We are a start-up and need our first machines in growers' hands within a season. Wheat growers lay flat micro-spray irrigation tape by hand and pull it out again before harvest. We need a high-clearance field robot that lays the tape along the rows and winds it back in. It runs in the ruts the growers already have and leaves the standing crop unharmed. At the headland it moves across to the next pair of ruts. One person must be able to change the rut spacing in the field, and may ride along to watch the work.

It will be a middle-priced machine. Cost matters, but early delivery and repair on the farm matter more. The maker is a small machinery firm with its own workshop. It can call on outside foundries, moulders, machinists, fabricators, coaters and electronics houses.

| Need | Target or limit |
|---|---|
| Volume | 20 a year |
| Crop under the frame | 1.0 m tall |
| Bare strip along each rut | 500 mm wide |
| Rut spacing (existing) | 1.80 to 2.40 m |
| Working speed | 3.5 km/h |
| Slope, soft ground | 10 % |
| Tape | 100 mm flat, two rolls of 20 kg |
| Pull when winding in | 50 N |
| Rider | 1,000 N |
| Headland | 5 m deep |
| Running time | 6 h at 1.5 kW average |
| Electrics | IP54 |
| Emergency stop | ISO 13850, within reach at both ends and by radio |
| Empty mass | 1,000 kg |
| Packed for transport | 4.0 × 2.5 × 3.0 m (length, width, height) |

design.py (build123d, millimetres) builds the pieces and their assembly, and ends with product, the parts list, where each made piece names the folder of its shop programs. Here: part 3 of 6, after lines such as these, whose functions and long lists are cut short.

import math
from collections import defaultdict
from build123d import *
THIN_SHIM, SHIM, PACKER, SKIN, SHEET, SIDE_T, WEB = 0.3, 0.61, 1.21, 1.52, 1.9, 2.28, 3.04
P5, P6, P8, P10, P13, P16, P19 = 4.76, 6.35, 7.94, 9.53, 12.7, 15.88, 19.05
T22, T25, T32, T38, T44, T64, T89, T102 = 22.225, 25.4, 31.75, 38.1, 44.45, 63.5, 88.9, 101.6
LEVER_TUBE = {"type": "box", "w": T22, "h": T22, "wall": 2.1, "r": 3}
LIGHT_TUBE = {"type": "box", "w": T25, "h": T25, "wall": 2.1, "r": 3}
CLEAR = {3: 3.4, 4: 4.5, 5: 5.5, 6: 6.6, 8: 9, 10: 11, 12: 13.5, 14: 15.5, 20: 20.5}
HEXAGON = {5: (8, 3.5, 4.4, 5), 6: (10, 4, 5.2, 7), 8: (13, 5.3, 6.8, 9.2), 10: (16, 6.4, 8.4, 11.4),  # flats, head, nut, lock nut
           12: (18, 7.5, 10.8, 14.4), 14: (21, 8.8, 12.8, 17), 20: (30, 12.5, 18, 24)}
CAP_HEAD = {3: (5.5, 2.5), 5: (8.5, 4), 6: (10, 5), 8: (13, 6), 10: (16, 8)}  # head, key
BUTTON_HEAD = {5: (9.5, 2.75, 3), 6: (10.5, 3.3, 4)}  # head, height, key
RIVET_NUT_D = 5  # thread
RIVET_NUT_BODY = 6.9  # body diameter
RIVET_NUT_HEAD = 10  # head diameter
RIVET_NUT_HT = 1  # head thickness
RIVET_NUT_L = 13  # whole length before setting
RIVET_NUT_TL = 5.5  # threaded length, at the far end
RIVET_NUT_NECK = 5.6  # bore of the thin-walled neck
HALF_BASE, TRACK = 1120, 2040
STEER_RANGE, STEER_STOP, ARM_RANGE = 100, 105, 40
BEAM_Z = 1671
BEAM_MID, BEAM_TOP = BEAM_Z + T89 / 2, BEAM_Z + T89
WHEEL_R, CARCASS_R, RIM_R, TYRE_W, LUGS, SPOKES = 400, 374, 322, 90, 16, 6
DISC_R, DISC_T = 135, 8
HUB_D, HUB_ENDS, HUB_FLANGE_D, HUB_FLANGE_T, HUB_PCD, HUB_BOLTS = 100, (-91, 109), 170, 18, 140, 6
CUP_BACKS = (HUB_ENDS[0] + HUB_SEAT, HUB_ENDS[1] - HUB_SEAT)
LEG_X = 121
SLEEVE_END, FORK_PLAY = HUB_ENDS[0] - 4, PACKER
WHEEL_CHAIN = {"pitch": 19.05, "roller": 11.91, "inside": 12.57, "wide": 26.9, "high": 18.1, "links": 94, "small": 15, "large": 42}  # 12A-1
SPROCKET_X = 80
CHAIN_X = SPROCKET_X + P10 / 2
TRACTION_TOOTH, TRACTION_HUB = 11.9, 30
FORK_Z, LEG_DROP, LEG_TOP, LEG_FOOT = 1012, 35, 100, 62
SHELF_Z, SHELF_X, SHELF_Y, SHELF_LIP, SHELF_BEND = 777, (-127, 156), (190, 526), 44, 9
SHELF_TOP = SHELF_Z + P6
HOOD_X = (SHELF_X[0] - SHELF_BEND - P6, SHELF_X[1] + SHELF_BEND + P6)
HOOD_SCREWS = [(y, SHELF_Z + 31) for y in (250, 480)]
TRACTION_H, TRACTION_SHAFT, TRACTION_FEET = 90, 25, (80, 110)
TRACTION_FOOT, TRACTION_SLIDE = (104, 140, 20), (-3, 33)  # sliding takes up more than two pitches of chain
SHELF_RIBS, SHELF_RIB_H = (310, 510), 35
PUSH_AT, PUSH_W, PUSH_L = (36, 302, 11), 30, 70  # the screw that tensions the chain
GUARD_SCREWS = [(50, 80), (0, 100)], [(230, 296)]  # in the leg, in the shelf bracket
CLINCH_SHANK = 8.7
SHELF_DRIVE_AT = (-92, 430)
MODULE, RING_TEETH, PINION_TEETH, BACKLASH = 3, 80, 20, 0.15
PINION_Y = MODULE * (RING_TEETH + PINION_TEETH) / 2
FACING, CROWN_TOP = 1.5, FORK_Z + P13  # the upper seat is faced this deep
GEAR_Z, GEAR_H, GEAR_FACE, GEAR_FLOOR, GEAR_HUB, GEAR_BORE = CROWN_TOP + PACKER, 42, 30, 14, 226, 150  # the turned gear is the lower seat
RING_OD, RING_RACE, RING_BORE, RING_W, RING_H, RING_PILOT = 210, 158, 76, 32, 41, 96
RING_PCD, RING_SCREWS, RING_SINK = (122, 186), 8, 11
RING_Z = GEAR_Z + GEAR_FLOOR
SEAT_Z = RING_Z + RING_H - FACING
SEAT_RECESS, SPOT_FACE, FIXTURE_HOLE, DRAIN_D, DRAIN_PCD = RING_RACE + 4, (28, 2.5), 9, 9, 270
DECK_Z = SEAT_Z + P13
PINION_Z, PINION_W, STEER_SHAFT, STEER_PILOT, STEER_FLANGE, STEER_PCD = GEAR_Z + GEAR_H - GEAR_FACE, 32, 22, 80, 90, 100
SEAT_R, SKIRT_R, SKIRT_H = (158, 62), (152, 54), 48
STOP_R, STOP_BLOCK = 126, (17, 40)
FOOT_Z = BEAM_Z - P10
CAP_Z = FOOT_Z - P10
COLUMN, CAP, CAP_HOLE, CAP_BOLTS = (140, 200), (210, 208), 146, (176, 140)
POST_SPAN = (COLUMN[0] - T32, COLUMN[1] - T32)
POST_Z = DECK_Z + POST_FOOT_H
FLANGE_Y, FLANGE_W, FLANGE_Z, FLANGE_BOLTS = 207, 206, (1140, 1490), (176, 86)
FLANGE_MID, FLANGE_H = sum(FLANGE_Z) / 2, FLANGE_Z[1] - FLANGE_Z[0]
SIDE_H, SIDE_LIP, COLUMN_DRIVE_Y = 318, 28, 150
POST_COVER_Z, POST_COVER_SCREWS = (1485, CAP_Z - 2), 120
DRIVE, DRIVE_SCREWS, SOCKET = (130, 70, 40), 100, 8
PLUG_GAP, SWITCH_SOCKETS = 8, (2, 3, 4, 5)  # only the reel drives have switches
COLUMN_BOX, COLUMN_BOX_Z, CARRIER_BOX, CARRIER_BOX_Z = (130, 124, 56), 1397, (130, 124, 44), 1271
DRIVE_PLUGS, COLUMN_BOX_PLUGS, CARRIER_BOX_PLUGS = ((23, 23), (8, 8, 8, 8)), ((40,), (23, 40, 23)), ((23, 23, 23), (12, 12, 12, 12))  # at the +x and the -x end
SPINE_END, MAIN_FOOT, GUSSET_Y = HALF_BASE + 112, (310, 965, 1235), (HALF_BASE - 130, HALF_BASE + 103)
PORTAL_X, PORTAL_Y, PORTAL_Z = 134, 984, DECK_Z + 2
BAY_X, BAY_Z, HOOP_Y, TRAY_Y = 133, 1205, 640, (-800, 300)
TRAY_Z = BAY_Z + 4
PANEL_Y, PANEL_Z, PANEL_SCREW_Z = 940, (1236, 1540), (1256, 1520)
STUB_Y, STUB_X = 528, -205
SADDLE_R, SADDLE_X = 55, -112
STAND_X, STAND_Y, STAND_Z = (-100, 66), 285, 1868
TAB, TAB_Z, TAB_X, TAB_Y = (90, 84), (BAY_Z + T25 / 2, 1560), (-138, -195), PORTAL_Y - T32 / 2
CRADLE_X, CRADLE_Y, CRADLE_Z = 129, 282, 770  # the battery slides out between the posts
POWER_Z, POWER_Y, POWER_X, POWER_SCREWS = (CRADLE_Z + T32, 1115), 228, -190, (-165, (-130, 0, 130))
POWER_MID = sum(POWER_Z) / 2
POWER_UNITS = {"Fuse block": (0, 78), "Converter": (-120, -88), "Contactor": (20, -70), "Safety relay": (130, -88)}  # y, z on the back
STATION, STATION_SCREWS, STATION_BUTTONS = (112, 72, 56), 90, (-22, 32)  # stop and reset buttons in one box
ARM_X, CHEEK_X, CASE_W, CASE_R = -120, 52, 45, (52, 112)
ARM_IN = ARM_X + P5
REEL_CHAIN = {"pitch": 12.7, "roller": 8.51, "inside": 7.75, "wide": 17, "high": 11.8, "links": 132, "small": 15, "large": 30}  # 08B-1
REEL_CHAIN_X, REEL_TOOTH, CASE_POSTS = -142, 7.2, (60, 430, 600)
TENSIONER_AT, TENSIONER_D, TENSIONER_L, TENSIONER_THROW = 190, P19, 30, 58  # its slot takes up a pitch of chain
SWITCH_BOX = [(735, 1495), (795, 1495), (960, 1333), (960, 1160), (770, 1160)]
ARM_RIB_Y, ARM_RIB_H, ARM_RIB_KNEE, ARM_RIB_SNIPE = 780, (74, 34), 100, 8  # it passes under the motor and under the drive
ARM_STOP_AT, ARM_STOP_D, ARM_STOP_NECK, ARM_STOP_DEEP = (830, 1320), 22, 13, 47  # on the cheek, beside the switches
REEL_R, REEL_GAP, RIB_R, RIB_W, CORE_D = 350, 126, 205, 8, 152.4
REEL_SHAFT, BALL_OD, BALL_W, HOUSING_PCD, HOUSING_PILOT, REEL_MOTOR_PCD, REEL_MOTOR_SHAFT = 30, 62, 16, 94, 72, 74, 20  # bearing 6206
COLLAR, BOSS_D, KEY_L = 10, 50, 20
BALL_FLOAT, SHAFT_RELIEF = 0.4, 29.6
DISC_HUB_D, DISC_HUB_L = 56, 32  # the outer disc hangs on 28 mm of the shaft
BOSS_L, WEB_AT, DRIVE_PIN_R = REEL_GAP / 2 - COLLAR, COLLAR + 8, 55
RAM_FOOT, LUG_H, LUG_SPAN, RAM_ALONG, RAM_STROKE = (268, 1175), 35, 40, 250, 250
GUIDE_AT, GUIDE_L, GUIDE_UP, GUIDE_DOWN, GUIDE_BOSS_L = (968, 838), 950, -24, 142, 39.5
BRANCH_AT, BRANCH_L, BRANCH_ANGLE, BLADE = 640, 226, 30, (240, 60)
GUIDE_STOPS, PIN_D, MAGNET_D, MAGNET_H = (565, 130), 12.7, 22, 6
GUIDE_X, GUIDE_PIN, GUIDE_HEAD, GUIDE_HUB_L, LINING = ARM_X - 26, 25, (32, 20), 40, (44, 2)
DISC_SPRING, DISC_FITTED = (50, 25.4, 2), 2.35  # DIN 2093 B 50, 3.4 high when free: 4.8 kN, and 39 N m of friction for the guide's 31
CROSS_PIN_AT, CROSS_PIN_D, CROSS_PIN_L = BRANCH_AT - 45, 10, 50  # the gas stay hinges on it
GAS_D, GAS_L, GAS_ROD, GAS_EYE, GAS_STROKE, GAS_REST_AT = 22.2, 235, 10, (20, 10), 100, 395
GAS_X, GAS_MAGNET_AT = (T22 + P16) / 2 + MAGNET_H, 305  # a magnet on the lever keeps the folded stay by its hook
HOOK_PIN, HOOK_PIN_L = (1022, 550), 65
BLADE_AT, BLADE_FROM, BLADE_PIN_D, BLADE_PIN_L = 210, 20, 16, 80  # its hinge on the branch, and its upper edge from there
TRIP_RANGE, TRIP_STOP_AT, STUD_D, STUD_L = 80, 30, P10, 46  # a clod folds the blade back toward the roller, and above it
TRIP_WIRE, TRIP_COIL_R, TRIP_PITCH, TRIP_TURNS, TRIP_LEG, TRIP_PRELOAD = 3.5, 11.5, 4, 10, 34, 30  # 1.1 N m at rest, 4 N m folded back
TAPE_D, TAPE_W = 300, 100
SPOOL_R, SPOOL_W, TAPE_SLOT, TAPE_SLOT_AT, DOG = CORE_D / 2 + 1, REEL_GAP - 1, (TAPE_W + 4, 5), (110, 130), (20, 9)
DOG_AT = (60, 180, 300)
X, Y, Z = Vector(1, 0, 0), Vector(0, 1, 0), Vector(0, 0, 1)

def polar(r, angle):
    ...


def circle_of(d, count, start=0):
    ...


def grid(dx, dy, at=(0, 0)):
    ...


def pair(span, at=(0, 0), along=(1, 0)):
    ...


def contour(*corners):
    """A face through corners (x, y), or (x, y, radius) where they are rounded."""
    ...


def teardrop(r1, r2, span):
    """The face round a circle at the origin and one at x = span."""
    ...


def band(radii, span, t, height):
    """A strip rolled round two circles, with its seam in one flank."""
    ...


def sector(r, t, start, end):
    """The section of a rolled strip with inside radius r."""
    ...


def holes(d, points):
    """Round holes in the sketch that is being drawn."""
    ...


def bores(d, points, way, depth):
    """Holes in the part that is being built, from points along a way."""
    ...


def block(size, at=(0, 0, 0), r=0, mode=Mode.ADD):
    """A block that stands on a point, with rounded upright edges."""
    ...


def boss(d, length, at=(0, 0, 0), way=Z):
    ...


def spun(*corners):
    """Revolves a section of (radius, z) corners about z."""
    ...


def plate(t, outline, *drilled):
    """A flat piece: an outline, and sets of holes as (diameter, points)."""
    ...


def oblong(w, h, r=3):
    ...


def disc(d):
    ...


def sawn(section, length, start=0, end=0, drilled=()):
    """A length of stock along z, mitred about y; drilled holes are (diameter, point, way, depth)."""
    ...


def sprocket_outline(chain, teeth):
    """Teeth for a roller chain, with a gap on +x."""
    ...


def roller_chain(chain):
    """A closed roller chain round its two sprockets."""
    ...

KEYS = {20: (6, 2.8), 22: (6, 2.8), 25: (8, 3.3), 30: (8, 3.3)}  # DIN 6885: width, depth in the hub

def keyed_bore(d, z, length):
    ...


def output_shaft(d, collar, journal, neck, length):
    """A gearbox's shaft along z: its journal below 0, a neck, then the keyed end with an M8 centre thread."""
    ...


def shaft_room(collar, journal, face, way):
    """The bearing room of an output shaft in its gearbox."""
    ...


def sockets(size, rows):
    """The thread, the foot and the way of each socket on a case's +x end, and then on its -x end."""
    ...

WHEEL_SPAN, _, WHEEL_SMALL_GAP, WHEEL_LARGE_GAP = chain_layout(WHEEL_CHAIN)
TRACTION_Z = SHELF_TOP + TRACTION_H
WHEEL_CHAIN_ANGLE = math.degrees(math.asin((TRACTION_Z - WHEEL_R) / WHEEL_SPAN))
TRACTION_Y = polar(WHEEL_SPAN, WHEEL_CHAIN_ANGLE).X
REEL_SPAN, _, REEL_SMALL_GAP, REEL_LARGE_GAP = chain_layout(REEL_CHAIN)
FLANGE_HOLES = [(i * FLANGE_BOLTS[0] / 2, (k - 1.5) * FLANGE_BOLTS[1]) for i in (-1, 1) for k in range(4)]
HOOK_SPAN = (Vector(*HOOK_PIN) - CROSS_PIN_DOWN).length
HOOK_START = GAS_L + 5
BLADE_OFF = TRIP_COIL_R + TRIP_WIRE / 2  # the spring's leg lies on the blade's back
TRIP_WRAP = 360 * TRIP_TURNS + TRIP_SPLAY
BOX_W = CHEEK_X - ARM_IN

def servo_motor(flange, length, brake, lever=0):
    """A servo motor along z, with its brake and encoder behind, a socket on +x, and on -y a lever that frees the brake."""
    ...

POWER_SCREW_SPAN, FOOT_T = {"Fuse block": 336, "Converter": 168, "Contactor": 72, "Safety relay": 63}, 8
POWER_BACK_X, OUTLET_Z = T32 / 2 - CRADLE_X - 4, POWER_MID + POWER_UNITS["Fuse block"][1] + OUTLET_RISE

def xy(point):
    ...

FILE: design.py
def make_arm_rib():
    (high, low), c = ARM_RIB_H, ARM_RIB_SNIPE  # keeps the open back of the motor box square; its cut corners clear the seams and drain the box
    return plate(WEB, contour((c, 0), (BOX_W - c, 0), (BOX_W, c), (BOX_W, low), (ARM_RIB_KNEE, low, 40), (c, high, 5), (0, high), (0, c)))


def make_toggle_switch():
    with BuildPart() as part:
        block((28, 16, 26), (0, 0, -26), 1)
        spun((0, 0), (6, 0), (6, 11), (2, 11), (3, 28, 2), (0, 28))
    return part.part


def make_panel_nut():
    with BuildPart() as part:
        hexagon(15, 3)
        bores(12, [(0, 0, 0)], Z, 3)
    return part.part


def make_arm_stop_button():
    with BuildPart() as part:
        spun((0, -ARM_STOP_NECK), (ARM_STOP_D / 2, -ARM_STOP_NECK), (ARM_STOP_D / 2, 0), (14.75, 0), (14.75, 11, 1.2), (9, 11), (9, 20), (20, 20, 1.5), (20, 39, 9.5), (0, 39))
    return part.part


def make_arm_stop_nut():
    return washer(ARM_STOP_D, 29, 6)


def make_arm_stop_contacts():
    with BuildPart() as part:
        block((29.5, 29.5, 6), (0, 0, -ARM_STOP_NECK - 6), 2)
        block((38, 20, ARM_STOP_DEEP - ARM_STOP_NECK - 6), (0, 0, -ARM_STOP_DEEP))
    return part.part


def make_case_band():
    return band(CASE_R, REEL_SPAN, WEB, CASE_W)


def make_case_post():
    return sawn({"type": "round", "d": PIN_D}, CASE_W, drilled=[(6, (0, 0, CASE_W), -Z, 16)])


def make_case_cover():
    return plate(SKIN, teardrop(*CASE_R, REEL_SPAN), (CLEAR[6], [(x, 0) for x in CASE_POSTS]))


STAY_Y, STAY_Z = GUIDE_AT[0] - GUIDE_HEAD[0] / 2 - T25 / 2, 680


def make_arm_stay():
    return sawn(LIGHT_TUBE, SWITCH_BOX[3][1] - STAY_Z)


def make_guide_stop():
    return sawn({"type": "round", "d": P16}, LUG_SPAN)


def make_guide_rest():
    return sawn({"type": "rect", "w": P19, "h": P19}, LUG_SPAN, drilled=[(4, (P19 / 2, 0, ARM_X - GUIDE_X), -X, 12)])


def make_guide_magnet():
    with BuildPart() as part:  # holds the stowed guide
        shank(4, 6.5)
        spun((0, 0), (MAGNET_D / 2, 0), (MAGNET_D / 2, MAGNET_H, 1), (0, MAGNET_H))
    return part.part


def make_reel_gearbox():
    with BuildPart() as part:
        block((96, 96, 78), r=18)
        boss(50, 3, way=-Z)
        boss(62, 16, (48, 0, 40), X)
        bores(6, circle_of(REEL_MOTOR_PCD, 4, 45), Z, 14)
        shaft_room(26, 66, (0, 0, -3), -Z)
    return part.part


def make_reel_motor():
    return servo_motor(60, 105, 36)


LIMITER = (-9, 13)  # its ends, from the chain's plane toward the arm plate


def make_reel_motor_shaft():
    return output_shaft(REEL_MOTOR_SHAFT, 26, 66, ARM_IN - 3 - REEL_CHAIN_X - LIMITER[1], LIMITER[1] - LIMITER[0] - 1)


def make_slip_clutch():
    with BuildPart() as part:
        extrude(sprocket_outline(REEL_CHAIN, REEL_CHAIN["small"]), REEL_TOOTH / 2, both=True)
        boss(45, LIMITER[1] - LIMITER[0], (0, 0, -LIMITER[1]))
        keyed_bore(REEL_MOTOR_SHAFT, -LIMITER[1], LIMITER[1] - LIMITER[0])
    return part.part


def make_reel_chain():
    return roller_chain(REEL_CHAIN)


def make_chain_tensioner():
    return sawn({"type": "round", "d": TENSIONER_D}, TENSIONER_L - 0.6, drilled=[(PIN_D + 0.1, (0, 0, 0), Z, TENSIONER_L)])  # a roller


def make_tensioner_sleeve():
    return sawn({"type": "round", "d": PIN_D}, TENSIONER_L, drilled=[(8.2, (0, 0, 0), Z, TENSIONER_L)])


HOUSING_X = ARM_IN - 4
SPROCKET_BACK = REEL_CHAIN_X - REEL_TOOTH / 2
KEY_X = (SPROCKET_BACK + 2 + KEY_L / 2, COLLAR + BOSS_L / 2)


def make_reel_sprocket():
    with BuildPart() as part:
        extrude(sprocket_outline(REEL_CHAIN, REEL_CHAIN["large"]), REEL_TOOTH / 2, both=True)
        spun((0, 0), (30, 0), (30, HOUSING_X - REEL_CHAIN_X - 3), (20, HOUSING_X - REEL_CHAIN_X - 3), (20, HOUSING_X - REEL_CHAIN_X), (0, HOUSING_X - REEL_CHAIN_X))
        keyed_bore(REEL_SHAFT, -5, 40)
    return part.part


def make_bearing_housing():
    a, seat, pilot = HOUSING_X, BALL_OD / 2, HOUSING_PILOT / 2
    with BuildPart() as part:
        spun((seat + 0.6, a), (pilot - 0.6, a), (pilot, a + 0.6), (pilot, ARM_IN), (56, ARM_IN), (57, ARM_IN + 1), (57, ARM_IN + 11), (56, ARM_IN + 12), (pilot + 1, ARM_IN + 12),
             (pilot + 1, -1), (pilot, 0), (seat + 0.6, 0), (seat, -0.6), (seat, -BALL_W), (seat - 3, -BALL_W), (seat - 3, a + BALL_W + BALL_FLOAT), (seat, a + BALL_W + BALL_FLOAT), (seat, a + 0.6))
        bores(8, [p + Z * ARM_IN for p in circle_of(HOUSING_PCD, 4, 45)], Z, 12)
    return part.part


def make_reel_bearing_outer_ring():
    with BuildPart() as part:
        spun((20.3, 0), (BALL_OD / 2, 0, 1), (BALL_OD / 2, BALL_W, 1), (20.3, BALL_W), (20.3, 11), (23, 8), (20.3, 5))
    return part.part


def make_reel_bearing_inner_ring():
    with BuildPart() as part:
        spun((REEL_SHAFT / 2, 0, 1), (20.26, 0), (20.26, 5), (22.96, 8), (20.26, 11), (20.26, BALL_W), (REEL_SHAFT / 2, BALL_W, 1))
    return part.part


def make_bearing_spacer():
    length = -HOUSING_X - 2 * BALL_W
    with BuildPart() as part:
        spun((15.3, 0), (18.5, 0), (18.5, length), (15.3, length))
    return part.part


REEL_SHAFT_END = REEL_GAP / 2 + DISC_HUB_L + 38


def make_reel_shaft():
    a, r, step = SPROCKET_BACK + 1, REEL_SHAFT / 2, REEL_GAP / 2 + DISC_HUB_L - 2
    seats = (HOUSING_X + BALL_W + 1, -BALL_W - 1)
    with BuildPart() as part:
        spun((4, a), (r - 0.8, a), (r - 0.02, a + 0.8), (r - 0.02, HOUSING_X - 2), (r, HOUSING_X - 1), (r, seats[0]), (SHAFT_RELIEF / 2, seats[0] + 2),
             (SHAFT_RELIEF / 2, seats[1] - 2), (r, seats[1]), (r, 0), (19, 0), (19, COLLAR), (r - 0.01, COLLAR), (r - 0.01, step - 2), (r - 2, step), (10, step),
             (10, REEL_SHAFT_END - 1.6), (8.4, REEL_SHAFT_END), (0, REEL_SHAFT_END), (0, a + 20), (4, a + 20))
        with BuildSketch(Plane.YZ.offset(r - 4)):
            with Locations(*[(0, x) for x in KEY_X]):
                SlotOverall(KEY_L, KEYS[REEL_SHAFT][0], rotation=90)
        extrude(amount=5, mode=Mode.SUBTRACT)
    return part.part


def make_reel_key():
    with BuildPart() as part:
        with BuildSketch():
            SlotOverall(KEY_L - 0.1, KEYS[REEL_SHAFT][0] - 0.02)
        extrude(amount=7)
    return part.part

def make_reel_boss():
    bore, r = REEL_SHAFT / 2 + 0.02, BOSS_D / 2
    with BuildPart() as part:
        spun((bore + 0.6, 0), (r - 0.6, 0), (r, 0.6), (r, BOSS_L - 0.6), (r - 0.6, BOSS_L), (bore + 0.6, BOSS_L), (bore, BOSS_L - 0.6), (bore, 0.6))
        keyed_bore(REEL_SHAFT, 0, BOSS_L)
    return part.part


def make_reel_web():
    return plate(P5, disc(CORE_D - 6.1), (BOSS_D + 0.1, [(0, 0)]), (22, circle_of(100, 6, 30)))


def make_drive_pin():
    return sawn({"type": "round", "d": PIN_D}, 50)  # turns the outer disc


def make_reel_core():
    return sawn({"type": "tube", "d": CORE_D, "wall": 3}, REEL_GAP)


def make_spool_dog():
    return plate(P5, oblong(*DOG, 0))  # three of them centre and turn the spool


def spool_cut(angle, width, z, length):
    half = math.degrees(width / 2 / SPOOL_R)
    extrude(Pos(0, 0, z) * sector(SPOOL_R - 1, SHEET + 2, angle - half, angle + half), length, dir=Z, mode=Mode.SUBTRACT)


def make_tape_spool():
    with BuildPart() as part:  # it slides off the core with its coil
        extrude(sector(SPOOL_R, SHEET, 0.1, 359.9), SPOOL_W, dir=Z)
        for angle in TAPE_SLOT_AT:  # the tape's end is buckled through these
            spool_cut(angle, TAPE_SLOT[1], (SPOOL_W - TAPE_SLOT[0]) / 2, TAPE_SLOT[0])
        for z in (0, SPOOL_W - DOG[1]):  # either edge takes the dogs
            for angle in DOG_AT:
                spool_cut(angle, DOG[0] + 0.6, z, DOG[1])
    return part.part


def make_inner_disc():
    return plate(SHEET, disc(2 * REEL_R), (CORE_D - 16, [(0, 0)]))


def make_outer_disc():
    return plate(SHEET, disc(2 * REEL_R), (BOSS_D + 0.2, [(0, 0)]), (PIN_D + 0.5, [(DRIVE_PIN_R, 0)]))


def make_disc_hub():
    bore, spigot, r = REEL_SHAFT / 2 + 0.08, BOSS_D / 2, DISC_HUB_D / 2
    with BuildPart() as part:
        spun((bore + 1, 0), (spigot - 0.4, 0), (spigot, 0.4), (spigot, SHEET), (r, SHEET), (r, DISC_HUB_L - 1), (r - 1, DISC_HUB_L), (bore + 0.6, DISC_HUB_L), (bore, DISC_HUB_L - 0.6), (bore, 1))
    return part.part


def make_disc_ribs():
    with BuildPart() as part:
        with BuildSketch():
            for r in (REEL_R - 1, RIB_R, CORE_D / 2 + 4):
                Circle(r)
                Circle(r - RIB_W, mode=Mode.SUBTRACT)
            with PolarLocations((REEL_R + CORE_D / 2) / 2 - 2, 6):
                Rectangle(REEL_R - CORE_D / 2 - 4, RIB_W)
        extrude(amount=P5)
    return part.part


def make_hand_nut():
    with BuildPart() as part:
        boss(46, 20)
        with BuildSketch(Plane.XY.offset(18)):
            Circle(50)
            holes(30, circle_of(106, 7))
        extrude(amount=18)
        bores(20, [(0, 0, 0)], Z, 36)
        bores(21, [(0, 0, 0)], Z, 9)
    return part.part


def make_tape_roll():
    r = SPOOL_R + SHEET
    with BuildPart() as part:
        spun((r, 0), (TAPE_D / 2, 0), (TAPE_D / 2, TAPE_W), (r, TAPE_W))
        extrude(sector(SPOOL_R - 0.6, 0.6, *TAPE_SLOT_AT), TAPE_W, dir=Z)  # its end, under the spool's bar
        for angle in TAPE_SLOT_AT:
            extrude(sector(SPOOL_R - 0.6, SHEET + 1, angle - 1, angle + 1), TAPE_W, dir=Z)
    return part.part


# ================================================================ tape guides
def make_guide_boss():
    return sawn({"type": "rect", "w": T32, "h": T32}, GUIDE_BOSS_L, drilled=[(12.1, (0, 0, 0), Z, GUIDE_BOSS_L)])


def make_guide_pin():
    r, (d, head), end = GUIDE_PIN / 2 - 0.1, GUIDE_HEAD, P5 + LINING[1] + GUIDE_HUB_L + 2 * DISC_FITTED  # its length sets the disc springs
    with BuildPart() as part:
        spun((0, -head), (d / 2 - 1, -head), (d / 2, 1 - head), (d / 2, 0), (r, 0), (r, end - 0.6), (r - 0.6, end), (4, end), (4, end - 22), (0, end - 22))
    return part.part


def make_friction_washer():
    return washer(GUIDE_PIN + 0.5, *LINING)


def make_disc_spring():
    outside, inside, t = DISC_SPRING
    with BuildPart() as part:
        spun((inside / 2, 0), (outside / 2, DISC_FITTED - t), (outside / 2, DISC_FITTED), (inside / 2, t))
    return part.part


def make_guide_hub():
    return sawn({"type": "rect", "w": T44, "h": T44}, GUIDE_HUB_L, drilled=[(GUIDE_PIN, (0, 0, 0), Z, GUIDE_HUB_L)])


def make_guide_lever():
    across = lambda d, along, depth=T22: (d, (0, -T22 / 2, along - T44 / 2), Y, depth)
    return sawn(LEVER_TUBE, GUIDE_L - (T44 + T32) / 2, drilled=[across(CROSS_PIN_D + 0.1, CROSS_PIN_AT), across(4, GAS_MAGNET_AT, 3)])


BRANCH_HOLES = ((BLADE_PIN_D, BLADE_AT), (9.6, BLADE_AT - TRIP_STOP_AT))  # for the blade's pin and its stop


def make_guide_branch():
    return sawn(LEVER_TUBE, BRANCH_L, 90 - BRANCH_ANGLE, drilled=[(d, (0, -T22 / 2, along), Y, T22) for d, along in BRANCH_HOLES])  # its mitre stands on the lever


def make_guide_blade():
    return plate(P5, oblong(*BLADE))


def make_blade_lug():
    horn = lambda along, off: xy(Vector(along, off).rotate(Axis.Z, 180 + TRIP_RANGE))  # one horn meets the stop at rest, the other folded back
    tip, root, r, end = TRIP_STOP_AT + 6, TRIP_STOP_AT - 12, STUD_D / 2, BLADE_FROM + 36
    outline = contour((end, BLADE_OFF), (-tip, BLADE_OFF, 3), (-tip, r, 2), (-root, r, 2), (-root + 2, -12, 8), (*horn(root, r), 2), (*horn(tip, r), 2), (*horn(tip, BLADE_OFF + 2), 3),
                      (BLADE_FROM, -6, 12), (end, BLADE_OFF - 8, 3))
    return plate(P5, outline, (BLADE_PIN_D + 0.5, [(0, 0)]))


def make_trip_stop():
    return sawn({"type": "round", "d": STUD_D}, BLADE_PIN_L)  # it also bears the spring's fixed leg


def make_guide_stud():
    return sawn({"type": "round", "d": STUD_D}, STUD_L)  # bears the folded stay


def make_trip_spring():
    coil = Edge.make_helix(TRIP_PITCH, TRIP_PITCH * TRIP_WRAP / 360, TRIP_COIL_R)
    legs = [Edge.make_line(coil @ 0 - Y * TRIP_LEG, coil @ 0), Edge.make_line(coil @ 1, coil @ 1 + polar(TRIP_LEG, TRIP_WRAP + 90))]
    with BuildPart() as part:
        with Locations((0, 0, -TRIP_WIRE / 2 - 0.05)):  # the coils, as a ring
            add(washer(2 * TRIP_COIL_R - TRIP_WIRE - 0.06, 2 * TRIP_COIL_R + TRIP_WIRE + 0.06, (coil @ 1).Z + TRIP_WIRE + 0.1))
        for leg in legs:
            boss(TRIP_WIRE, TRIP_LEG, leg @ 0, leg % 0)
    return part.part


SPACER_L = 8.7


def make_stay_spacer():
    return sawn({"type": "round", "d": P19}, SPACER_L, drilled=[(CROSS_PIN_D + 0.2, (0, 0, 0), Z, SPACER_L)])


def make_gas_stay():
    with BuildPart() as part:
        spun((0, 0), (4, 0), (4, 42), (GAS_D / 2, 42, 3), (GAS_D / 2, GAS_L, 2), (0, GAS_L))
        boss(*GAS_EYE, (0, -GAS_EYE[1] / 2, 0), Y)
        bores(CROSS_PIN_D + 0.1, [(0, -GAS_D, 0)], Y, 2 * GAS_D)
        bores(GAS_ROD + 0.1, [(0, 0, GAS_L)], -Z, 40)
        bores(GAS_ROD + 8.1, [(0, 0, GAS_L - 40)], -Z, GAS_STROKE + 10)
    return part.part


def make_gas_stay_rod():
    piston = GAS_L - 40 - GAS_STROKE
    with BuildPart() as part:
        spun((0, piston - 10), (GAS_ROD / 2 + 4, piston - 10), (GAS_ROD / 2 + 4, piston), (GAS_ROD / 2, piston), (GAS_ROD / 2, HOOK_START), (4, HOOK_START),
             (4, HOOK_START + 12), (0, HOOK_START + 12))
    return part.part


def make_stay_hook(tapped=True):
    r, start = P16 / 2 + 0.15, HOOK_START - HOOK_SPAN  # it is dropped over its pin when the guide is lowered
    with BuildPart() as part:
        extrude(contour((start, -9, 2), (-45, -9), (-14, -r - 10, 12), (r + 10, -r - 10, 12), (r + 10, r + 7, 3), (r, r + 7, 3), (r, -r, r), (-r, -r, r), (-r, 3, 4),
                        (-r - 6, 9, 4), (start, 9, 2)), P16)
        if tapped:
            bores(8, [(start, 0, P16 / 2)], X, 16)
    return part.part


def make_hook_pin():
    return sawn({"type": "round", "d": P16}, HOOK_PIN_L + P5)


# ================================================================ fasteners; the locked ones carry a patch of thread lock
def hexagon(flats, height, z=0):
    extrude(Pos(0, 0, z) * contour(*[xy(p) for p in circle_of(flats / math.cos(math.pi / 6), 6)]), height)


def shank(d, length):
    spun((0, -length), (d / 2 - 0.6, -length), (d / 2, 0.6 - length), (d / 2, 0), (0, 0))


def key_socket(flats, top, depth):
    extrude(Pos(0, 0, top - depth) * contour(*[xy(p) for p in circle_of(flats / math.cos(math.pi / 6), 6)]), depth, mode=Mode.SUBTRACT)


def hexagon_bolt(d, length):
    with BuildPart() as part:
        shank(d, length)
        hexagon(*HEXAGON[d][:2])
    return part.part


def cap_screw(d, length):
    with BuildPart() as part:
        shank(d, length)
        boss(CAP_HEAD[d][0], d)
        key_socket(CAP_HEAD[d][1], d, 0.55 * d)
    return part.part


def button_screw(d, length):
    head, height, key = BUTTON_HEAD[d]
    with BuildPart() as part:
        shank(d, length)
        spun((0, 0), (head / 2, 0), (head / 2, 0.5), (head * 0.42, 0.6 * height, 2), (head * 0.24, height), (0, height))
        key_socket(key, height, 0.6 * height)
    return part.part


def lock_nut(d):
    flats, _, nut, height = HEXAGON[d]
    with BuildPart() as part:
        hexagon(flats, nut)
        spun((0, nut), (0.47 * flats, nut), (0.4 * flats, height), (0, height))
        bores(d, [(0, 0, 0)], Z, height)
    return part.part


def washer(bore, outside, t):
    with BuildPart() as part:
        spun((bore / 2, 0), (outside / 2, 0), (outside / 2, t), (bore / 2, t))
    return part.part


def make_clinch_nut():
    with BuildPart() as part:
        spun((3, -0.9), (CLINCH_SHANK / 2, -0.9), (CLINCH_SHANK / 2, 0), (5.5, 0), (5.5, 4), (3, 4))
    return part.part


def make_rivet_nut():
    with BuildPart() as nut:
        Cylinder(RIVET_NUT_HEAD / 2, RIVET_NUT_HT, align=(Align.CENTER, Align.CENTER, Align.MIN))
        Cylinder(RIVET_NUT_BODY / 2, RIVET_NUT_L - RIVET_NUT_HT, align=(Align.CENTER, Align.CENTER, Align.MAX))
        chamfer(nut.faces().sort_by(Axis.Z)[0].edges(), 0.4)
        with Locations((0, 0, (RIVET_NUT_HT - RIVET_NUT_L) / 2 - 0.3)):
            with PolarLocations(RIVET_NUT_BODY / 2, 24):  # straight knurl
                Box(0.3, 0.06 * RIVET_NUT_BODY, RIVET_NUT_L - RIVET_NUT_HT - 0.6, mode=Mode.SUBTRACT)
        Cylinder(RIVET_NUT_D / 2, 3 * RIVET_NUT_L, mode=Mode.SUBTRACT)
        with Locations((0, 0, RIVET_NUT_HT - RIVET_NUT_L + RIVET_NUT_TL)):  # the neck that folds
            Cylinder(RIVET_NUT_NECK / 2, RIVET_NUT_L, align=(Align.CENTER, Align.CENTER, Align.MIN), mode=Mode.SUBTRACT)
    return nut.part


def make_washer_m6():
    return washer(6.4, 12, 1.6)


def make_washer_m8():
    return washer(8.4, 16, 1.6)


def make_washer_m12():
    return washer(13, 24, 2.5)


def make_washer_m20():
    return washer(21, 37, 3)


def make_shoulder_screw():
    with BuildPart() as part:
        spun((0, -LUG_SPAN - 18), (4.4, -LUG_SPAN - 18), (5, -LUG_SPAN - 17.4), (5, -LUG_SPAN), (5.99, -LUG_SPAN), (5.99, 0), (9, 0), (9, 9), (0, 9))
        key_socket(6, 9, 5)
    return part.part


def make_cross_pin():
    r = CROSS_PIN_D / 2 - 0.01
    with BuildPart() as part:
        spun((0, -CROSS_PIN_L - 13), (3.4, -CROSS_PIN_L - 13), (4, -CROSS_PIN_L - 12.4), (4, -CROSS_PIN_L), (r, -CROSS_PIN_L), (r, 0), (8, 0), (8, 7), (0, 7))
        key_socket(5, 7, 4)
    return part.part


def make_blade_pin():
    r = BLADE_PIN_D / 2 - 0.03
    with BuildPart() as part:
        spun((0, -BLADE_PIN_L - 18), (5.4, -BLADE_PIN_L - 18), (6, -BLADE_PIN_L - 17.4), (6, -BLADE_PIN_L), (r, -BLADE_PIN_L), (r, 0), (12, 0), (12, 11), (0, 11))
        key_socket(8, 11, 6)
    return part.part


def make_bolt_m8x50():
    return hexagon_bolt(8, 50)


def make_bolt_m10x30():
    return hexagon_bolt(10, 30)


def make_bolt_m10x70():
    return hexagon_bolt(10, PUSH_L)


def make_bolt_m12x35():
    return hexagon_bolt(12, 35)


def make_cap_screw_m6x20():
    return cap_screw(6, 20)


def make_cap_screw_m8x70():
    return cap_screw(8, 70)


def make_cap_screw_m10x35():
    return cap_screw(10, 35)


def make_cap_screw_m10x50():
    return cap_screw(10, 50)


def make_nut_m10():
    with BuildPart() as part:
        hexagon(HEXAGON[10][0], HEXAGON[10][2])
        bores(10, [(0, 0, 0)], Z, HEXAGON[10][2])
    return part.part


def make_thin_nut_m12():
    with BuildPart() as part:
        hexagon(HEXAGON[12][0], 6)
        bores(12, [(0, 0, 0)], Z, 6)
    return part.part


def make_lock_nut_m8():
    return lock_nut(8)


def make_lock_nut_m10():
    return lock_nut(10)


def make_lock_nut_m12():
    return lock_nut(12)


def make_lock_nut_m14():
    return lock_nut(14)


def make_lock_nut_m20():
    return lock_nut(20)


def make_locked_bolt_m5x12():
    return hexagon_bolt(5, 12)


def make_locked_bolt_m8x16():
    return hexagon_bolt(8, 16)


def make_locked_bolt_m8x20():
    return hexagon_bolt(8, 20)


def make_locked_bolt_m12x20():
    return hexagon_bolt(12, 20)


def make_locked_bolt_m12x25():
    return hexagon_bolt(12, 25)


def make_locked_bolt_m12x60():
    return hexagon_bolt(12, 60)


def make_locked_bolt_m12x100():
    return hexagon_bolt(12, 100)


def make_locked_button_screw_m5x12():
    return button_screw(5, 12)


def make_locked_button_screw_m5x16():
    return button_screw(5, 16)


def make_locked_button_screw_m6x10():
    return button_screw(6, 10)


def make_locked_button_screw_m6x16():
    return button_screw(6, 16)


def make_locked_button_screw_m6x25():
    return button_screw(6, 25)


def make_locked_cap_screw_m3x6():
    return cap_screw(3, 6)


def make_locked_cap_screw_m6x16():
    return cap_screw(6, 16)


def make_locked_cap_screw_m6x25():
    return cap_screw(6, 25)


def make_locked_cap_screw_m8x12():
    return cap_screw(8, 12)


def make_locked_cap_screw_m8x30():
    return cap_screw(8, 30)


def make_wheel_bolt_m14x120():
    return hexagon_bolt(14, 120)


# ================================================================ where each copy stands, and the order of assembly
places, bodies, joins, order = defaultdict(list), defaultdict(list), [], []
joints, couples, loops, stops, springs, drives, tools, cables, wheels = ([] for _ in range(9))
bodies["frame"] = []


def at(origin, z=Z, x=None):
    return Plane(Vector(*origin), x_dir=x, z_dir=z).location


def side_plate(x, t, side=1):
    """For a plate that is drawn in y and z and lies from x to x + t; side -1 turns it over, to point toward -y."""
    return at((x if side > 0 else x + t, 0, 0), X * side, Y * side)


def leaning(a, b, normal):
    """For a tube from a toward b whose mitred start lies on a face with that normal."""
    way = (b - a).normalized()
    return at(a, way, way * way.dot(normal) - normal)


def plain(vector):
    return [round(v, 4) for v in vector]


class Bench:
    """A sub-assembly: where it stands, the body that it moves with, and the steps that build it."""

    def __init__(self, name, body, frame=Location()):
        self.name, self.body, self.frame, self.steps = name, body, frame, []

    def point(self, p):
        return plain((self.frame * Pos(*p)).position)

    def way(self, v):
        return plain((Location((0, 0, 0), self.frame.orientation) * Pos(*v)).position)

    def copy(self, piece, place, body=None, **joined):
        places[piece].append(self.frame * place)
        name = f"{piece}-{len(places[piece])}"
        bodies[body or self.body].append(name)
        joins.extend([name, other, kind] for kind, others in joined.items() for other in ([others] if isinstance(others, str) else others))
        return name

    def step(self, names, way, travel=60):
        if isinstance(way, list):
            self.steps.append({"put": names, "path": [self.way(move) for move in way]})
        elif isinstance(way, str):
            self.steps.append({"put": names, "in_place": way})
        else:
            self.steps.append({"put": names, "from": self.way(way.normalized()), "travel": travel} if self.steps else {"put": names})
        return names

    def put(self, piece, place, way=Z, travel=60, body=None, **joined):
        return self.step([self.copy(piece, place, body, **joined)], way, travel)[0]

    def each(self, piece, spots, way=Z, travel=60, body=None, **joined):
        return self.step([self.copy(piece, place, body, **joined) for place in spots], way, travel)

    def screws(self, piece, points, way, body=None):
        """Screws or nuts that bear on a face at these points and come from this way."""
        travel = int(piece.rpartition("x")[2]) + 2 if piece[-1].isdigit() and "x" in piece.split()[-1] else 30
        return self.each(piece, [at(p, way) for p in points], way, travel, body)

    def take(self, other, way, travel=60):
        order.append({"group": other.name, "steps": other.steps})
        self.step(["@" + other.name], way, travel)

    def joint(self, name, on, moves, point, axis, kind="hinge", **more):
        first = {other: value for other, value in more.pop("after", {}).items() if value}
        joints.append({"name": name, "type": kind, "on": on, "moves": moves, "at": self.point(point), "axis": self.way(axis), **more, **({"after": first} if first else {})})

    def cable(self, d, *corners, bend=5, finish="black rubber"):
        """Runs from corner to corner, (x, y, z) on this body or (x, y, z, body), round bends of up to that many diameters."""
        points, on = [Vector(*c[:3]) for c in corners], [c[3] if len(c) > 3 else self.body for c in corners]
        legs = [b - a for a, b in zip(points, points[1:])]
        wanted = [0] + [bend * d * math.tan(math.radians(a.get_angle(b)) / 2) for a, b in zip(legs, legs[1:])] + [0]
        room = [min(1, leg.length / max(a + b, 1)) for leg, a, b in zip(legs, wanted, wanted[1:])]
        cuts = [0] + [w * min(a, b) for w, a, b in zip(wanted[1:], room, room[1:])] + [0]
        through = []
        for k, leg in enumerate(legs):
            way = leg.normalized()
            ends = [(on[k], points[k] + way * cuts[k]), (on[k + 1], points[k + 1] - way * cuts[k + 1])]
            through += [[body, self.point(p), self.way(way)] for body, p in ends[:1 + (leg.length - cuts[k] - cuts[k + 1] > 0.5)]]
        cables.append({"d": d, "finish": finish, "through": through})


def spot(frame, x=0, y=0, z=0):
    return (frame * Pos(x, y, z)).position


def mount(bench, piece, frame, span, t, way, travel=60):
    """A closed unit on a plate of thickness t, with two screws from behind."""
    name = bench.put(piece, frame, way, travel)
    bench.screws("Locked button screw M5x16" if t > P5 else "Locked button screw M5x12", [spot(frame, x, 0, -t) for x, _ in pair(span)], spot(frame, z=-1) - frame.position)
    return name


def plug_in(bench, frame, size, rows, onward, capped=()):
    """Plugs on a unit's sockets, and caps on those without a lead; onward is the way out from each end of the unit."""
    for k, (thread, foot, way) in enumerate(sockets(size, rows)):
        moves, way = onward[way.X < 0], spot(frame, *way) - frame.position
        bench.put(f"{'Socket cap' if k in capped else 'Plug'} M{thread}", at(spot(frame, *foot) + way, way), [way * (SOCKET + 2), *moves])


def shaft_end(bench, frame, body):
    """The washer and screw that hold a wheel on the end of its shaft, at the frame's origin."""
    way = spot(frame, z=1) - frame.position
    bench.put("End washer", frame, way, 20, body)
    bench.screws("Locked bolt M8x20", [spot(frame, z=WEB)], way, body)


def stop_button(bench, frame):
    way = spot(frame, z=1) - frame.position
    buttons = [bench.copy(piece, frame * Pos(x, 0, WEB + STATION[2])) for piece, x in zip(("Stop button", "Reset button"), STATION_BUTTONS)]
    bench.step([bench.copy("Stop button box", frame * Pos(0, 0, WEB)), *buttons], way)
    bench.screws("Locked button screw M5x12", [spot(frame, x) for x, _ in pair(STATION_SCREWS)], -way)


def flange_bolts(bench, y, side):
    """Eight bolts through the two flanges that meet at y, with their heads toward that side."""
    for k in (-1, 1):
        row = [(x, FLANGE_MID + z) for x, z in FLANGE_HOLES if x * k > 0]
        bench.each("Bolt M10x30", [at((x, y + side * P6, z), Y * side) for x, z in row], [Y * side * 32, X * k * 100])
        bench.each("Lock nut M10", [at((x, y - side * P6, z), -Y * side) for x, z in row], [-Y * side * 20, X * k * 100])


def wheel_unit(name, frame, fork):
    """Hub, bearings and axle, with the wheel and its sprocket."""
    wheel = name + " wheel"
    b = Bench(wheel + " unit", wheel, frame)
    turn = at((0, 0, WHEEL_R), X, Vector(0, *xy(-polar(1, WHEEL_CHAIN_ANGLE)))) * Rot(0, 0, WHEEL_LARGE_GAP)
    hub = b.put("Hub", turn)
    for x, end, side in zip(CUP_BACKS, HUB_ENDS, (-1, 1)):
        seat = at((x, 0, WHEEL_R), X * side)
        b.step([b.copy("Hub bearing outer ring", seat, press=hub), b.copy("Hub bearing inner ring", seat, fork)], X * side, 40)
        b.put("Hub seal", at((end, 0, WHEEL_R), -X * side), X * side, 15, press=hub)
    b.put("Axle", at((0, 0, WHEEL_R), X), X, 290, fork)
    b.put("Axle sleeve", at((SLEEVE_END, 0, WHEEL_R), X), -X, 100, fork)
    b.put("Hub nut", at((SLEEVE_END, 0, WHEEL_R), -X), -X, 80, fork)
    rim = b.copy("Wheel rim", turn)
    tyre = b.step([b.copy("Tyre", at((0, 0, WHEEL_R), X, -Z), glue=rim), rim], -X, 230)[0]  # the tread comes vulcanised to the rim
    studs = circle_of(HUB_PCD, HUB_BOLTS)
    b.screws("Wheel bolt M14x120", [spot(turn, p.X, p.Y, -DISC_T) for p in studs], -X)
    b.each("Sprocket spacer", [turn * Pos(p.X, p.Y, HUB_FLANGE_T) for p in studs], X, 160)
    sprocket = b.put("Wheel sprocket", turn * Pos(0, 0, SPROCKET_X), X, 100)
    b.screws("Lock nut M14", [spot(turn, p.X, p.Y, SPROCKET_X + P10) for p in studs], X)
    b.put("Axle shim", at((-LEG_X, 0, WHEEL_R), X), -X, 60, fork)
    wheels.append([wheel, tyre])
    return b, sprocket


def ring_housing(name, body, frame):
    """The seat with its skirt and stops: a low weldment that lies flat on the mill."""
    b = Bench(name + " ring housing", body, frame)
    seat = b.put("Ring seat", Pos(0, 0, SEAT_Z))
    for side in (-1, 1):
        angle = 90 + side * (STEER_STOP + 2 * math.degrees(math.atan(P13 / 2 / STOP_R)))
        b.put("Stop block", Rot(0, 0, angle) * at((STOP_R, P13 / 2, SEAT_Z - STOP_BLOCK[1]), -Y, X), -Z, weld=seat)
    b.put("Ring skirt", at((0, -PINION_Y, SEAT_Z - SKIRT_H), Z, Y), -Z, weld=seat)
    return b


def column_weldment(name, body, frame, outrigger):
    b, corners = Bench(name + " column", body, frame), grid(*POST_SPAN)
    cap = b.put("Column cap", Pos(0, 0, CAP_Z))
    posts = [b.put("Outrigger post" if outrigger else "Column post", at((x, y, POST_Z), Z, Y * math.copysign(1, y)), -Z, weld=cap) for x, y in corners]
    for p, post in zip(corners, posts):
        b.put("Post foot", Pos(*p, DECK_Z), -Z, weld=post)
    sides = [b.put("Column side", at((s * COLUMN[0] / 2, 0, FLANGE_MID), X * s, Y), X * s, weld=mine) for s, mine in ((-1, posts[:2]), (1, posts[2:]))]
    flanges = [b.put("Column flange" if outrigger or s < 0 else "Column end", at((0, s * (FLANGE_Y - P6), FLANGE_MID), Y * s, X), Y * s, weld=sides) for s in (-1, 1)]
    if name == "far":
        b.put("Stop plate", FAR_STOP, -Y, weld=flanges[0])
    for (x, y), post in zip(corners, posts) if outrigger else ():
        way = Y * math.copysign(1, y)
        b.each("Rivet nut", [at(Vector(x, y, z) + way * T32 / 2, way) for z, _ in pair(POST_COVER_SCREWS, (sum(POST_COVER_Z) / 2, 0))], way, 20, crimp=post)  # upset behind the wall
    b.take(ring_housing(name, body, frame), -Z)
    b.screws("Locked bolt M12x25", [(*p, SEAT_Z + SPOT_FACE[1]) for p in corners], -Z)
    return b


FAR_STOP = at((0, -FLANGE_Y, FLANGE_Z[1] + 45), -Y, -X)
STEERING_DRIVE_ON, COLUMN_BOX_ON = at((COLUMN[0] / 2, COLUMN_DRIVE_Y, COLUMN_BOX_Z), -X, -Z), at((COLUMN[0] / 2, 0, COLUMN_BOX_Z), -X, Z)
CARRIER_BOX_ON, SHELF_DRIVE_ON = at((-COLUMN[0] / 2, 0, CARRIER_BOX_Z), X, Z), at((*SHELF_DRIVE_AT, SHELF_TOP), Z, -Y)


def wheel_module(name, body, frame):
    """A driven wheel in its fork, the steering ring and the column above it; the traction motor lies toward +y."""
    fork, wheel, steering, shaft, pinion_body = (f"{name} {word}" for word in ("fork", "wheel", "steering", "traction shaft", "steering pinion"))
    b, axle = Bench(name + " module", fork, frame), Pos(0, 0, WHEEL_R)
    crown = b.put("Fork crown", Pos(0, 0, FORK_Z))
    b.put("Stop block", at((-P13 / 2, STOP_R, CROWN_TOP), X, Y), weld=crown)
    legs = [b.put("Fork leg", axle * side_plate(x, P16), -Z, weld=crown) for x in (-LEG_X - P16, LEG_X)]
    brackets = [b.put("Shelf bracket", axle * side_plate(x, P8), Y, weld=leg) for x, leg in zip((-LEG_X - P8, LEG_X), legs)]
    shelf = b.put("Motor shelf", Pos(0, 0, SHELF_Z), weld=brackets)
    b.each("Shelf rib", [at((0, y + P6 / 2, SHELF_Z), -Y, X) for y in SHELF_RIBS], -Z, weld=[shelf, *brackets])
    b.put("Push block", at((PUSH_AT[0] - PUSH_W / 2, PUSH_AT[1] + P16 / 2, SHELF_TOP + T25 / 2), X, Y), weld=shelf)
    guard = Bench(name + " chain guard", fork, frame)
    sheet = guard.put("Chain guard", at((LEG_X, 0, WHEEL_R), -X, -Y))
    guard.each("Clinch nut", [at((LEG_X - SKIN, y, WHEEL_R + z), -X) for y, z in GUARD_SCREWS[0] + GUARD_SCREWS[1]], -X, press=sheet)
    b.take(guard, -X, 100)
    for screw, t, points in zip(("Locked button screw M6x25", "Locked button screw M6x16"), (P16, P8), GUARD_SCREWS):
        b.screws(screw, [(LEG_X + t, y, WHEEL_R + z) for y, z in points], X)

    motor = Bench(name + " traction unit", fork, frame)
    chain = at((CHAIN_X, TRACTION_Y, TRACTION_Z), X, Vector(0, *xy(-polar(1, WHEEL_CHAIN_ANGLE))))
    small = chain * Rot(0, 0, WHEEL_SMALL_GAP)
    traction = motor.step([motor.copy("Traction gearbox", Pos(0, TRACTION_Y, SHELF_TOP)), motor.copy("Traction motor", at((0, TRACTION_Y - 90, TRACTION_Z), -Y, -X)),
                           motor.copy("Traction shaft", small * Pos(0, 0, 54 - CHAIN_X), shaft)], Z)
    driver = motor.put("Traction sprocket", small, X, 40, shaft)
    shaft_end(motor, small * Pos(0, 0, TRACTION_TOOTH / 2), shaft)
    b.take(motor, [Z * 10, Y * 480])
    for piece, z in (("Washer M8", SHELF_Z), ("Locked bolt M8x20", SHELF_Z - 1.6)):
        b.screws(piece, [(*p, z) for p in grid(*TRACTION_FEET, (0, TRACTION_Y))], -Z)
    push = Bench(name + " tension screw", fork, frame)
    push.put("Bolt M10x70", at((PUSH_AT[0], TRACTION_Y - TRACTION_FOOT[1] / 2 - PUSH_L, SHELF_TOP + PUSH_AT[2]), -Y))
    push.put("Nut M10", at((*PUSH_AT[:2], SHELF_TOP + PUSH_AT[2]), -Y), Y)
    b.take(push, -Y)
    mount(b, "Servo drive", SHELF_DRIVE_ON, DRIVE_SCREWS, P6, Z)
    plug_in(b, SHELF_DRIVE_ON, DRIVE, DRIVE_PLUGS, ([Z * 50, -X * 100], [Y * 60]), SWITCH_SOCKETS)

    unit, driven = wheel_unit(name, frame, fork)
    b.take(unit, -Z, 500)
    for side in (-1, 1):
        b.put("Washer M20", at((side * (LEG_X + P16), 0, WHEEL_R), X * side), X * side, 35)
        b.screws("Lock nut M20", [(side * (LEG_X + P16 + 3), 0, WHEEL_R)], X * side)
    belt = b.put("Wheel chain", chain, "threaded")

    hood = Bench(name + " hood", fork, frame)
    back = hood.put("Hood back", side_plate(HOOD_X[0], 0))
    hood.put("Hood side", side_plate(HOOD_X[0] - SKIN, SKIN), -X, weld=back)
    hood.put("Hood vent side", side_plate(HOOD_X[1], SKIN), X, weld=back)
    b.take(hood, Z, 290)
    for x, side in zip(HOOD_X, (-1, 1)):
        b.screws("Locked button screw M6x10", [(x + side * SKIN, y, z) for y, z in HOOD_SCREWS], X * side)

    b.each("Levelling shim", [Pos(p + Z * CROWN_TOP) for p in circle_of(RING_PCD[1], RING_SCREWS, 180 / RING_SCREWS)])
    gear = b.put("Ring gear", Pos(0, 0, GEAR_Z))
    b.step([b.copy("Slewing outer ring", Pos(0, 0, RING_Z)), b.copy("Slewing inner ring", Pos(0, 0, RING_Z), body)], Z)
    b.screws("Cap screw M10x50", [p + Z * (RING_Z + RING_W - RING_SINK) for p in circle_of(RING_PCD[1], RING_SCREWS, 180 / RING_SCREWS)], Z)
    b.take(column_weldment(name, body, frame, name == "outrigger"), Z, 80)
    b.body = body
    b.screws("Cap screw M10x35", [p + Z * DECK_Z for p in circle_of(RING_PCD[0], RING_SCREWS, 180 / RING_SCREWS)], Z)

    motor, mesh = Bench(name + " steering unit", body, frame), polar(1, 180 / PINION_TEETH)
    steer = motor.step([motor.copy("Steering gearbox", Pos(0, -PINION_Y, DECK_Z)), motor.copy("Steering motor", at((0, -PINION_Y, DECK_Z + 125), Z, Y)),
                        motor.copy("Steering shaft", at((0, -PINION_Y, DECK_Z - 8), -Z, mesh), pinion_body)], Z)
    pinion = motor.put("Steering pinion", at((0, -PINION_Y, PINION_Z), Z, mesh), -Z, 40, pinion_body)
    shaft_end(motor, at((0, -PINION_Y, PINION_Z), -Z), pinion_body)
    b.take(motor, Z, 640)
    b.screws("Cap screw M6x20", [p + Vector(0, -PINION_Y, DECK_Z + 10) for p in circle_of(STEER_PCD, 4, 45)], Z)
    mount(b, "Servo drive", STEERING_DRIVE_ON, DRIVE_SCREWS, SIDE_T, Z, 260)
    mount(b, "Column box", COLUMN_BOX_ON, DRIVE_SCREWS, SIDE_T, [Z * 165, X * 150])
    if name == "far":
        stop_button(b, FAR_STOP)
    if name == "outrigger":
        mount(b, "Carrier box", CARRIER_BOX_ON, DRIVE_SCREWS, SIDE_T, [Z * 290, -X * 150])
        plug_in(b, CARRIER_BOX_ON, CARRIER_BOX, CARRIER_BOX_PLUGS, ([Z * 140, -X * 100], [-Z * 45, -X * 100]))
        for side in (-1, 1):
            cover = at((0, side * (COLUMN[1] / 2 + RIVET_NUT_HT), sum(POST_COVER_Z) / 2), Y * side, X)
            b.put("Post cover", cover, Y * side, 40)
            b.screws("Locked button screw M5x16", [spot(cover, x, y, SHEET) for x, y in grid(COLUMN[0] - T32, POST_COVER_SCREWS)], Y * side)
    plug_in(b, STEERING_DRIVE_ON, DRIVE, DRIVE_PLUGS, ([-X * 50, Y * 160], [Z * 40, X * 100]), SWITCH_SOCKETS)
    plug_in(b, COLUMN_BOX_ON, COLUMN_BOX, COLUMN_BOX_PLUGS, ([Z * 20, X * 100], [-X * 42, Y * 320]), [2 if name == "outrigger" else 0])

    across = X if b.way(X)[0] > 0 else -X
    b.joint(steering, body, fork, (0, 0, RING_Z), Z, range=[-STEER_RANGE, STEER_RANGE])
    b.joint(pinion_body, body, pinion_body, (0, -PINION_Y, PINION_Z), Z)
    b.joint(wheel, fork, wheel, (0, 0, WHEEL_R), -across)
    b.joint(shaft, fork, shaft, (0, TRACTION_Y, TRACTION_Z), -across)
    couples.append({"follows": pinion_body, "drive": steering, "ratio": -RING_TEETH / PINION_TEETH, "between": [pinion, gear]})
    couples.append({"follows": shaft, "drive": wheel, "ratio": WHEEL_CHAIN["large"] / WHEEL_CHAIN["small"], "between": [driver, driven], "belt": belt})
    drives.append({"joint": steering, "by": [steer[0], steer[2]], "rated": 190, "peak": 480, "speed": 90, "brake": True})
    drives.append({"joint": wheel, "by": [traction[0], traction[2]], "rated": 300, "peak": 600, "speed": 160, "brake": True})
    module_cables(b, fork)
    return b


def column_bolts(bench, x, y):
    bench.screws("Bolt M12x35", [(*p, BEAM_Z) for p in grid(*CAP_BOLTS, (x, y))], Z)
    bench.screws("Lock nut M12", [(*p, CAP_Z) for p in grid(*CAP_BOLTS, (x, y))], -Z)


def power_screws(piece):
    y, z = POWER_UNITS[piece]
    return pair(POWER_SCREW_SPAN[piece], (y, POWER_MID + z))

def main_weldment(b):
    """The spine with its feet, the equipment bay and the battery cradle."""
    spine = b.put("Spine", at((0, -SPINE_END, BEAM_MID), Y, X))
    posts, rails, ends = {}, {}, (-1, 1)
    for s in ends:
        b.put("Square end cap", at((0, s * SPINE_END, BEAM_MID), Y * s, -X * s), Y * s, weld=spine)
        foot = b.put("Main foot", at((0, s * HALF_BASE, FOOT_Z), Z, X * s), -Z, weld=spine)
        for k in ends:
            for y in GUSSET_Y:
                b.put("Spine gusset", at((k * T89 / 2, s * y + k * P6 / 2, BEAM_Z), -Y * k, X * k), X * k, 120, weld=[spine, foot])
            posts[k, s] = b.put("Portal post", at((k * PORTAL_X, s * PORTAL_Y, PORTAL_Z), Z, X), -Z, weld=foot)
        b.put("Portal sill", at((T32 / 2 - PORTAL_X, s * PORTAL_Y, PORTAL_Z + T32 / 2), X, Z), -Z, weld=[posts[k, s] for k in ends])
    near_tabs = [b.put("Implement plate", at((TAB_X[0], -TAB_Y, z), Y, X), Y, weld=posts[-1, -1]) for z in TAB_Z]
    far_tabs = [b.put("Implement plate", at((TAB_X[1], TAB_Y, z), Y, X), -X, weld=posts[-1, 1]) for z in TAB_Z]
    b.put("Implement bar", at((TAB_X[1] - 8, TAB_Y + P6 + T25 / 2, TAB_Z[0] + 10), Z, X), Y, weld=far_tabs)
    x, z = BAY_X - T25 / 2, BAY_Z + T25 / 2
    rails[-1] = b.put("Short bay rail", at((-x, P6 - TAB_Y, z), Y, X), X, weld=[near_tabs[0], posts[-1, 1]])
    rails[1] = b.put("Bay rail", at((x, -TAB_Y, z), Y, X), X, weld=[posts[1, s] for s in ends])
    b.put("Implement gusset", at((-BAY_X, TAB_Y, z - P6 / 2), Z, -X), -X, weld=[rails[-1], far_tabs[0]])
    b.put("Implement gusset", at((-BAY_X, P6 - TAB_Y, z + P6 / 2), -Z, -X), -X, weld=[rails[-1], near_tabs[0]])
    for y in (-HOOP_Y, 0, HOOP_Y):
        top = b.put("Hoop top", at((-x, y, BEAM_Z - T25 / 2), X, Z), -Z, weld=spine)
        for k in ends:
            post = b.put("Hoop post", at((k * x, y, BAY_Z + T25), Z, X * k), X * k, weld=[top, rails[k]])
            b.each("Rivet nut", [at((k * BAY_X, y, z), X * k) for z in PANEL_SCREW_Z], X * k, 20, crimp=post)  # upset behind the wall
    b.put("Bay tray", Pos(0, 0, TRAY_Z), weld=list(rails.values()))
    legs = {(k, s): b.put("Cradle post", at((k * CRADLE_X, s * CRADLE_Y, CRADLE_Z), Z, X), -Z, weld=rails[k]) for k in ends for s in ends}
    sills = [b.put("Cradle sill", at((T32 / 2 - CRADLE_X, s * CRADLE_Y, CRADLE_Z + T32 / 2), X, Z), -Z, weld=[legs[k, s] for k in ends]) for s in ends]
    bars = [b.put("Cradle rail", at((k * CRADLE_X, T32 / 2 - CRADLE_Y, z + T32 / 2), Y, X), X * k, weld=[legs[k, s] for s in ends]) for k, z in ((-1, CRADLE_Z), (-1, POWER_Z[1]), (1, CRADLE_Z))]
    b.put("Cradle floor", Pos(0, 0, POWER_Z[0]), weld=sills)
    box = Bench("power box back", "frame")
    back = box.put("Power box back", at((POWER_BACK_X, 0, POWER_MID), -X, -Y), weld=bars[:2])
    for s in ends:
        box.each("Clinch nut", [at((POWER_SCREWS[0], s * (POWER_Y - WEB), POWER_MID + z), -Y * s) for z in POWER_SCREWS[1]], -Y * s, press=back)
    box.each("Clinch nut", [at((POWER_BACK_X, *p), X) for piece in POWER_UNITS for p in power_screws(piece)], X, press=back)
    b.take(box, -X)
    b.put("Power box roof", Pos((POWER_X - 4 - CRADLE_X - T32 / 2) / 2, 0, POWER_Z[1] + 5), -X, weld=bars[1])
    for s in ends:
        stub = b.put("Beam stub", at((-T89 / 2, s * STUB_Y, BEAM_MID), -X, Y), -X, weld=spine)
        b.put("Beam end cap", at((STUB_X, s * STUB_Y, BEAM_MID), -X, -Y), -X, weld=stub)
        b.put("Saddle", at((SADDLE_X, s * STUB_Y + 15, BEAM_TOP), -Y, X), weld=stub)
    b.put("Spine fin", Pos(0, 200, BEAM_Z + 8) * side_plate(-T89 / 2 - P10, P10), -X, weld=spine)
    stand = []
    for s in ends:
        y = s * (STAND_Y - T38 / 2)
        foot = b.put("Stand foot", Pos(sum(STAND_X) / 2, y, BEAM_TOP), weld=spine)
        stand += [b.put("Stand leg", Pos(x - k * T38 / 2, y, BEAM_TOP + P5), weld=foot) for x, k in zip(STAND_X, ends)]
    b.put("Stand top", at((sum(STAND_X) / 2, 0, STAND_Z + SHEET), -Z, X), weld=stand)
    return spine
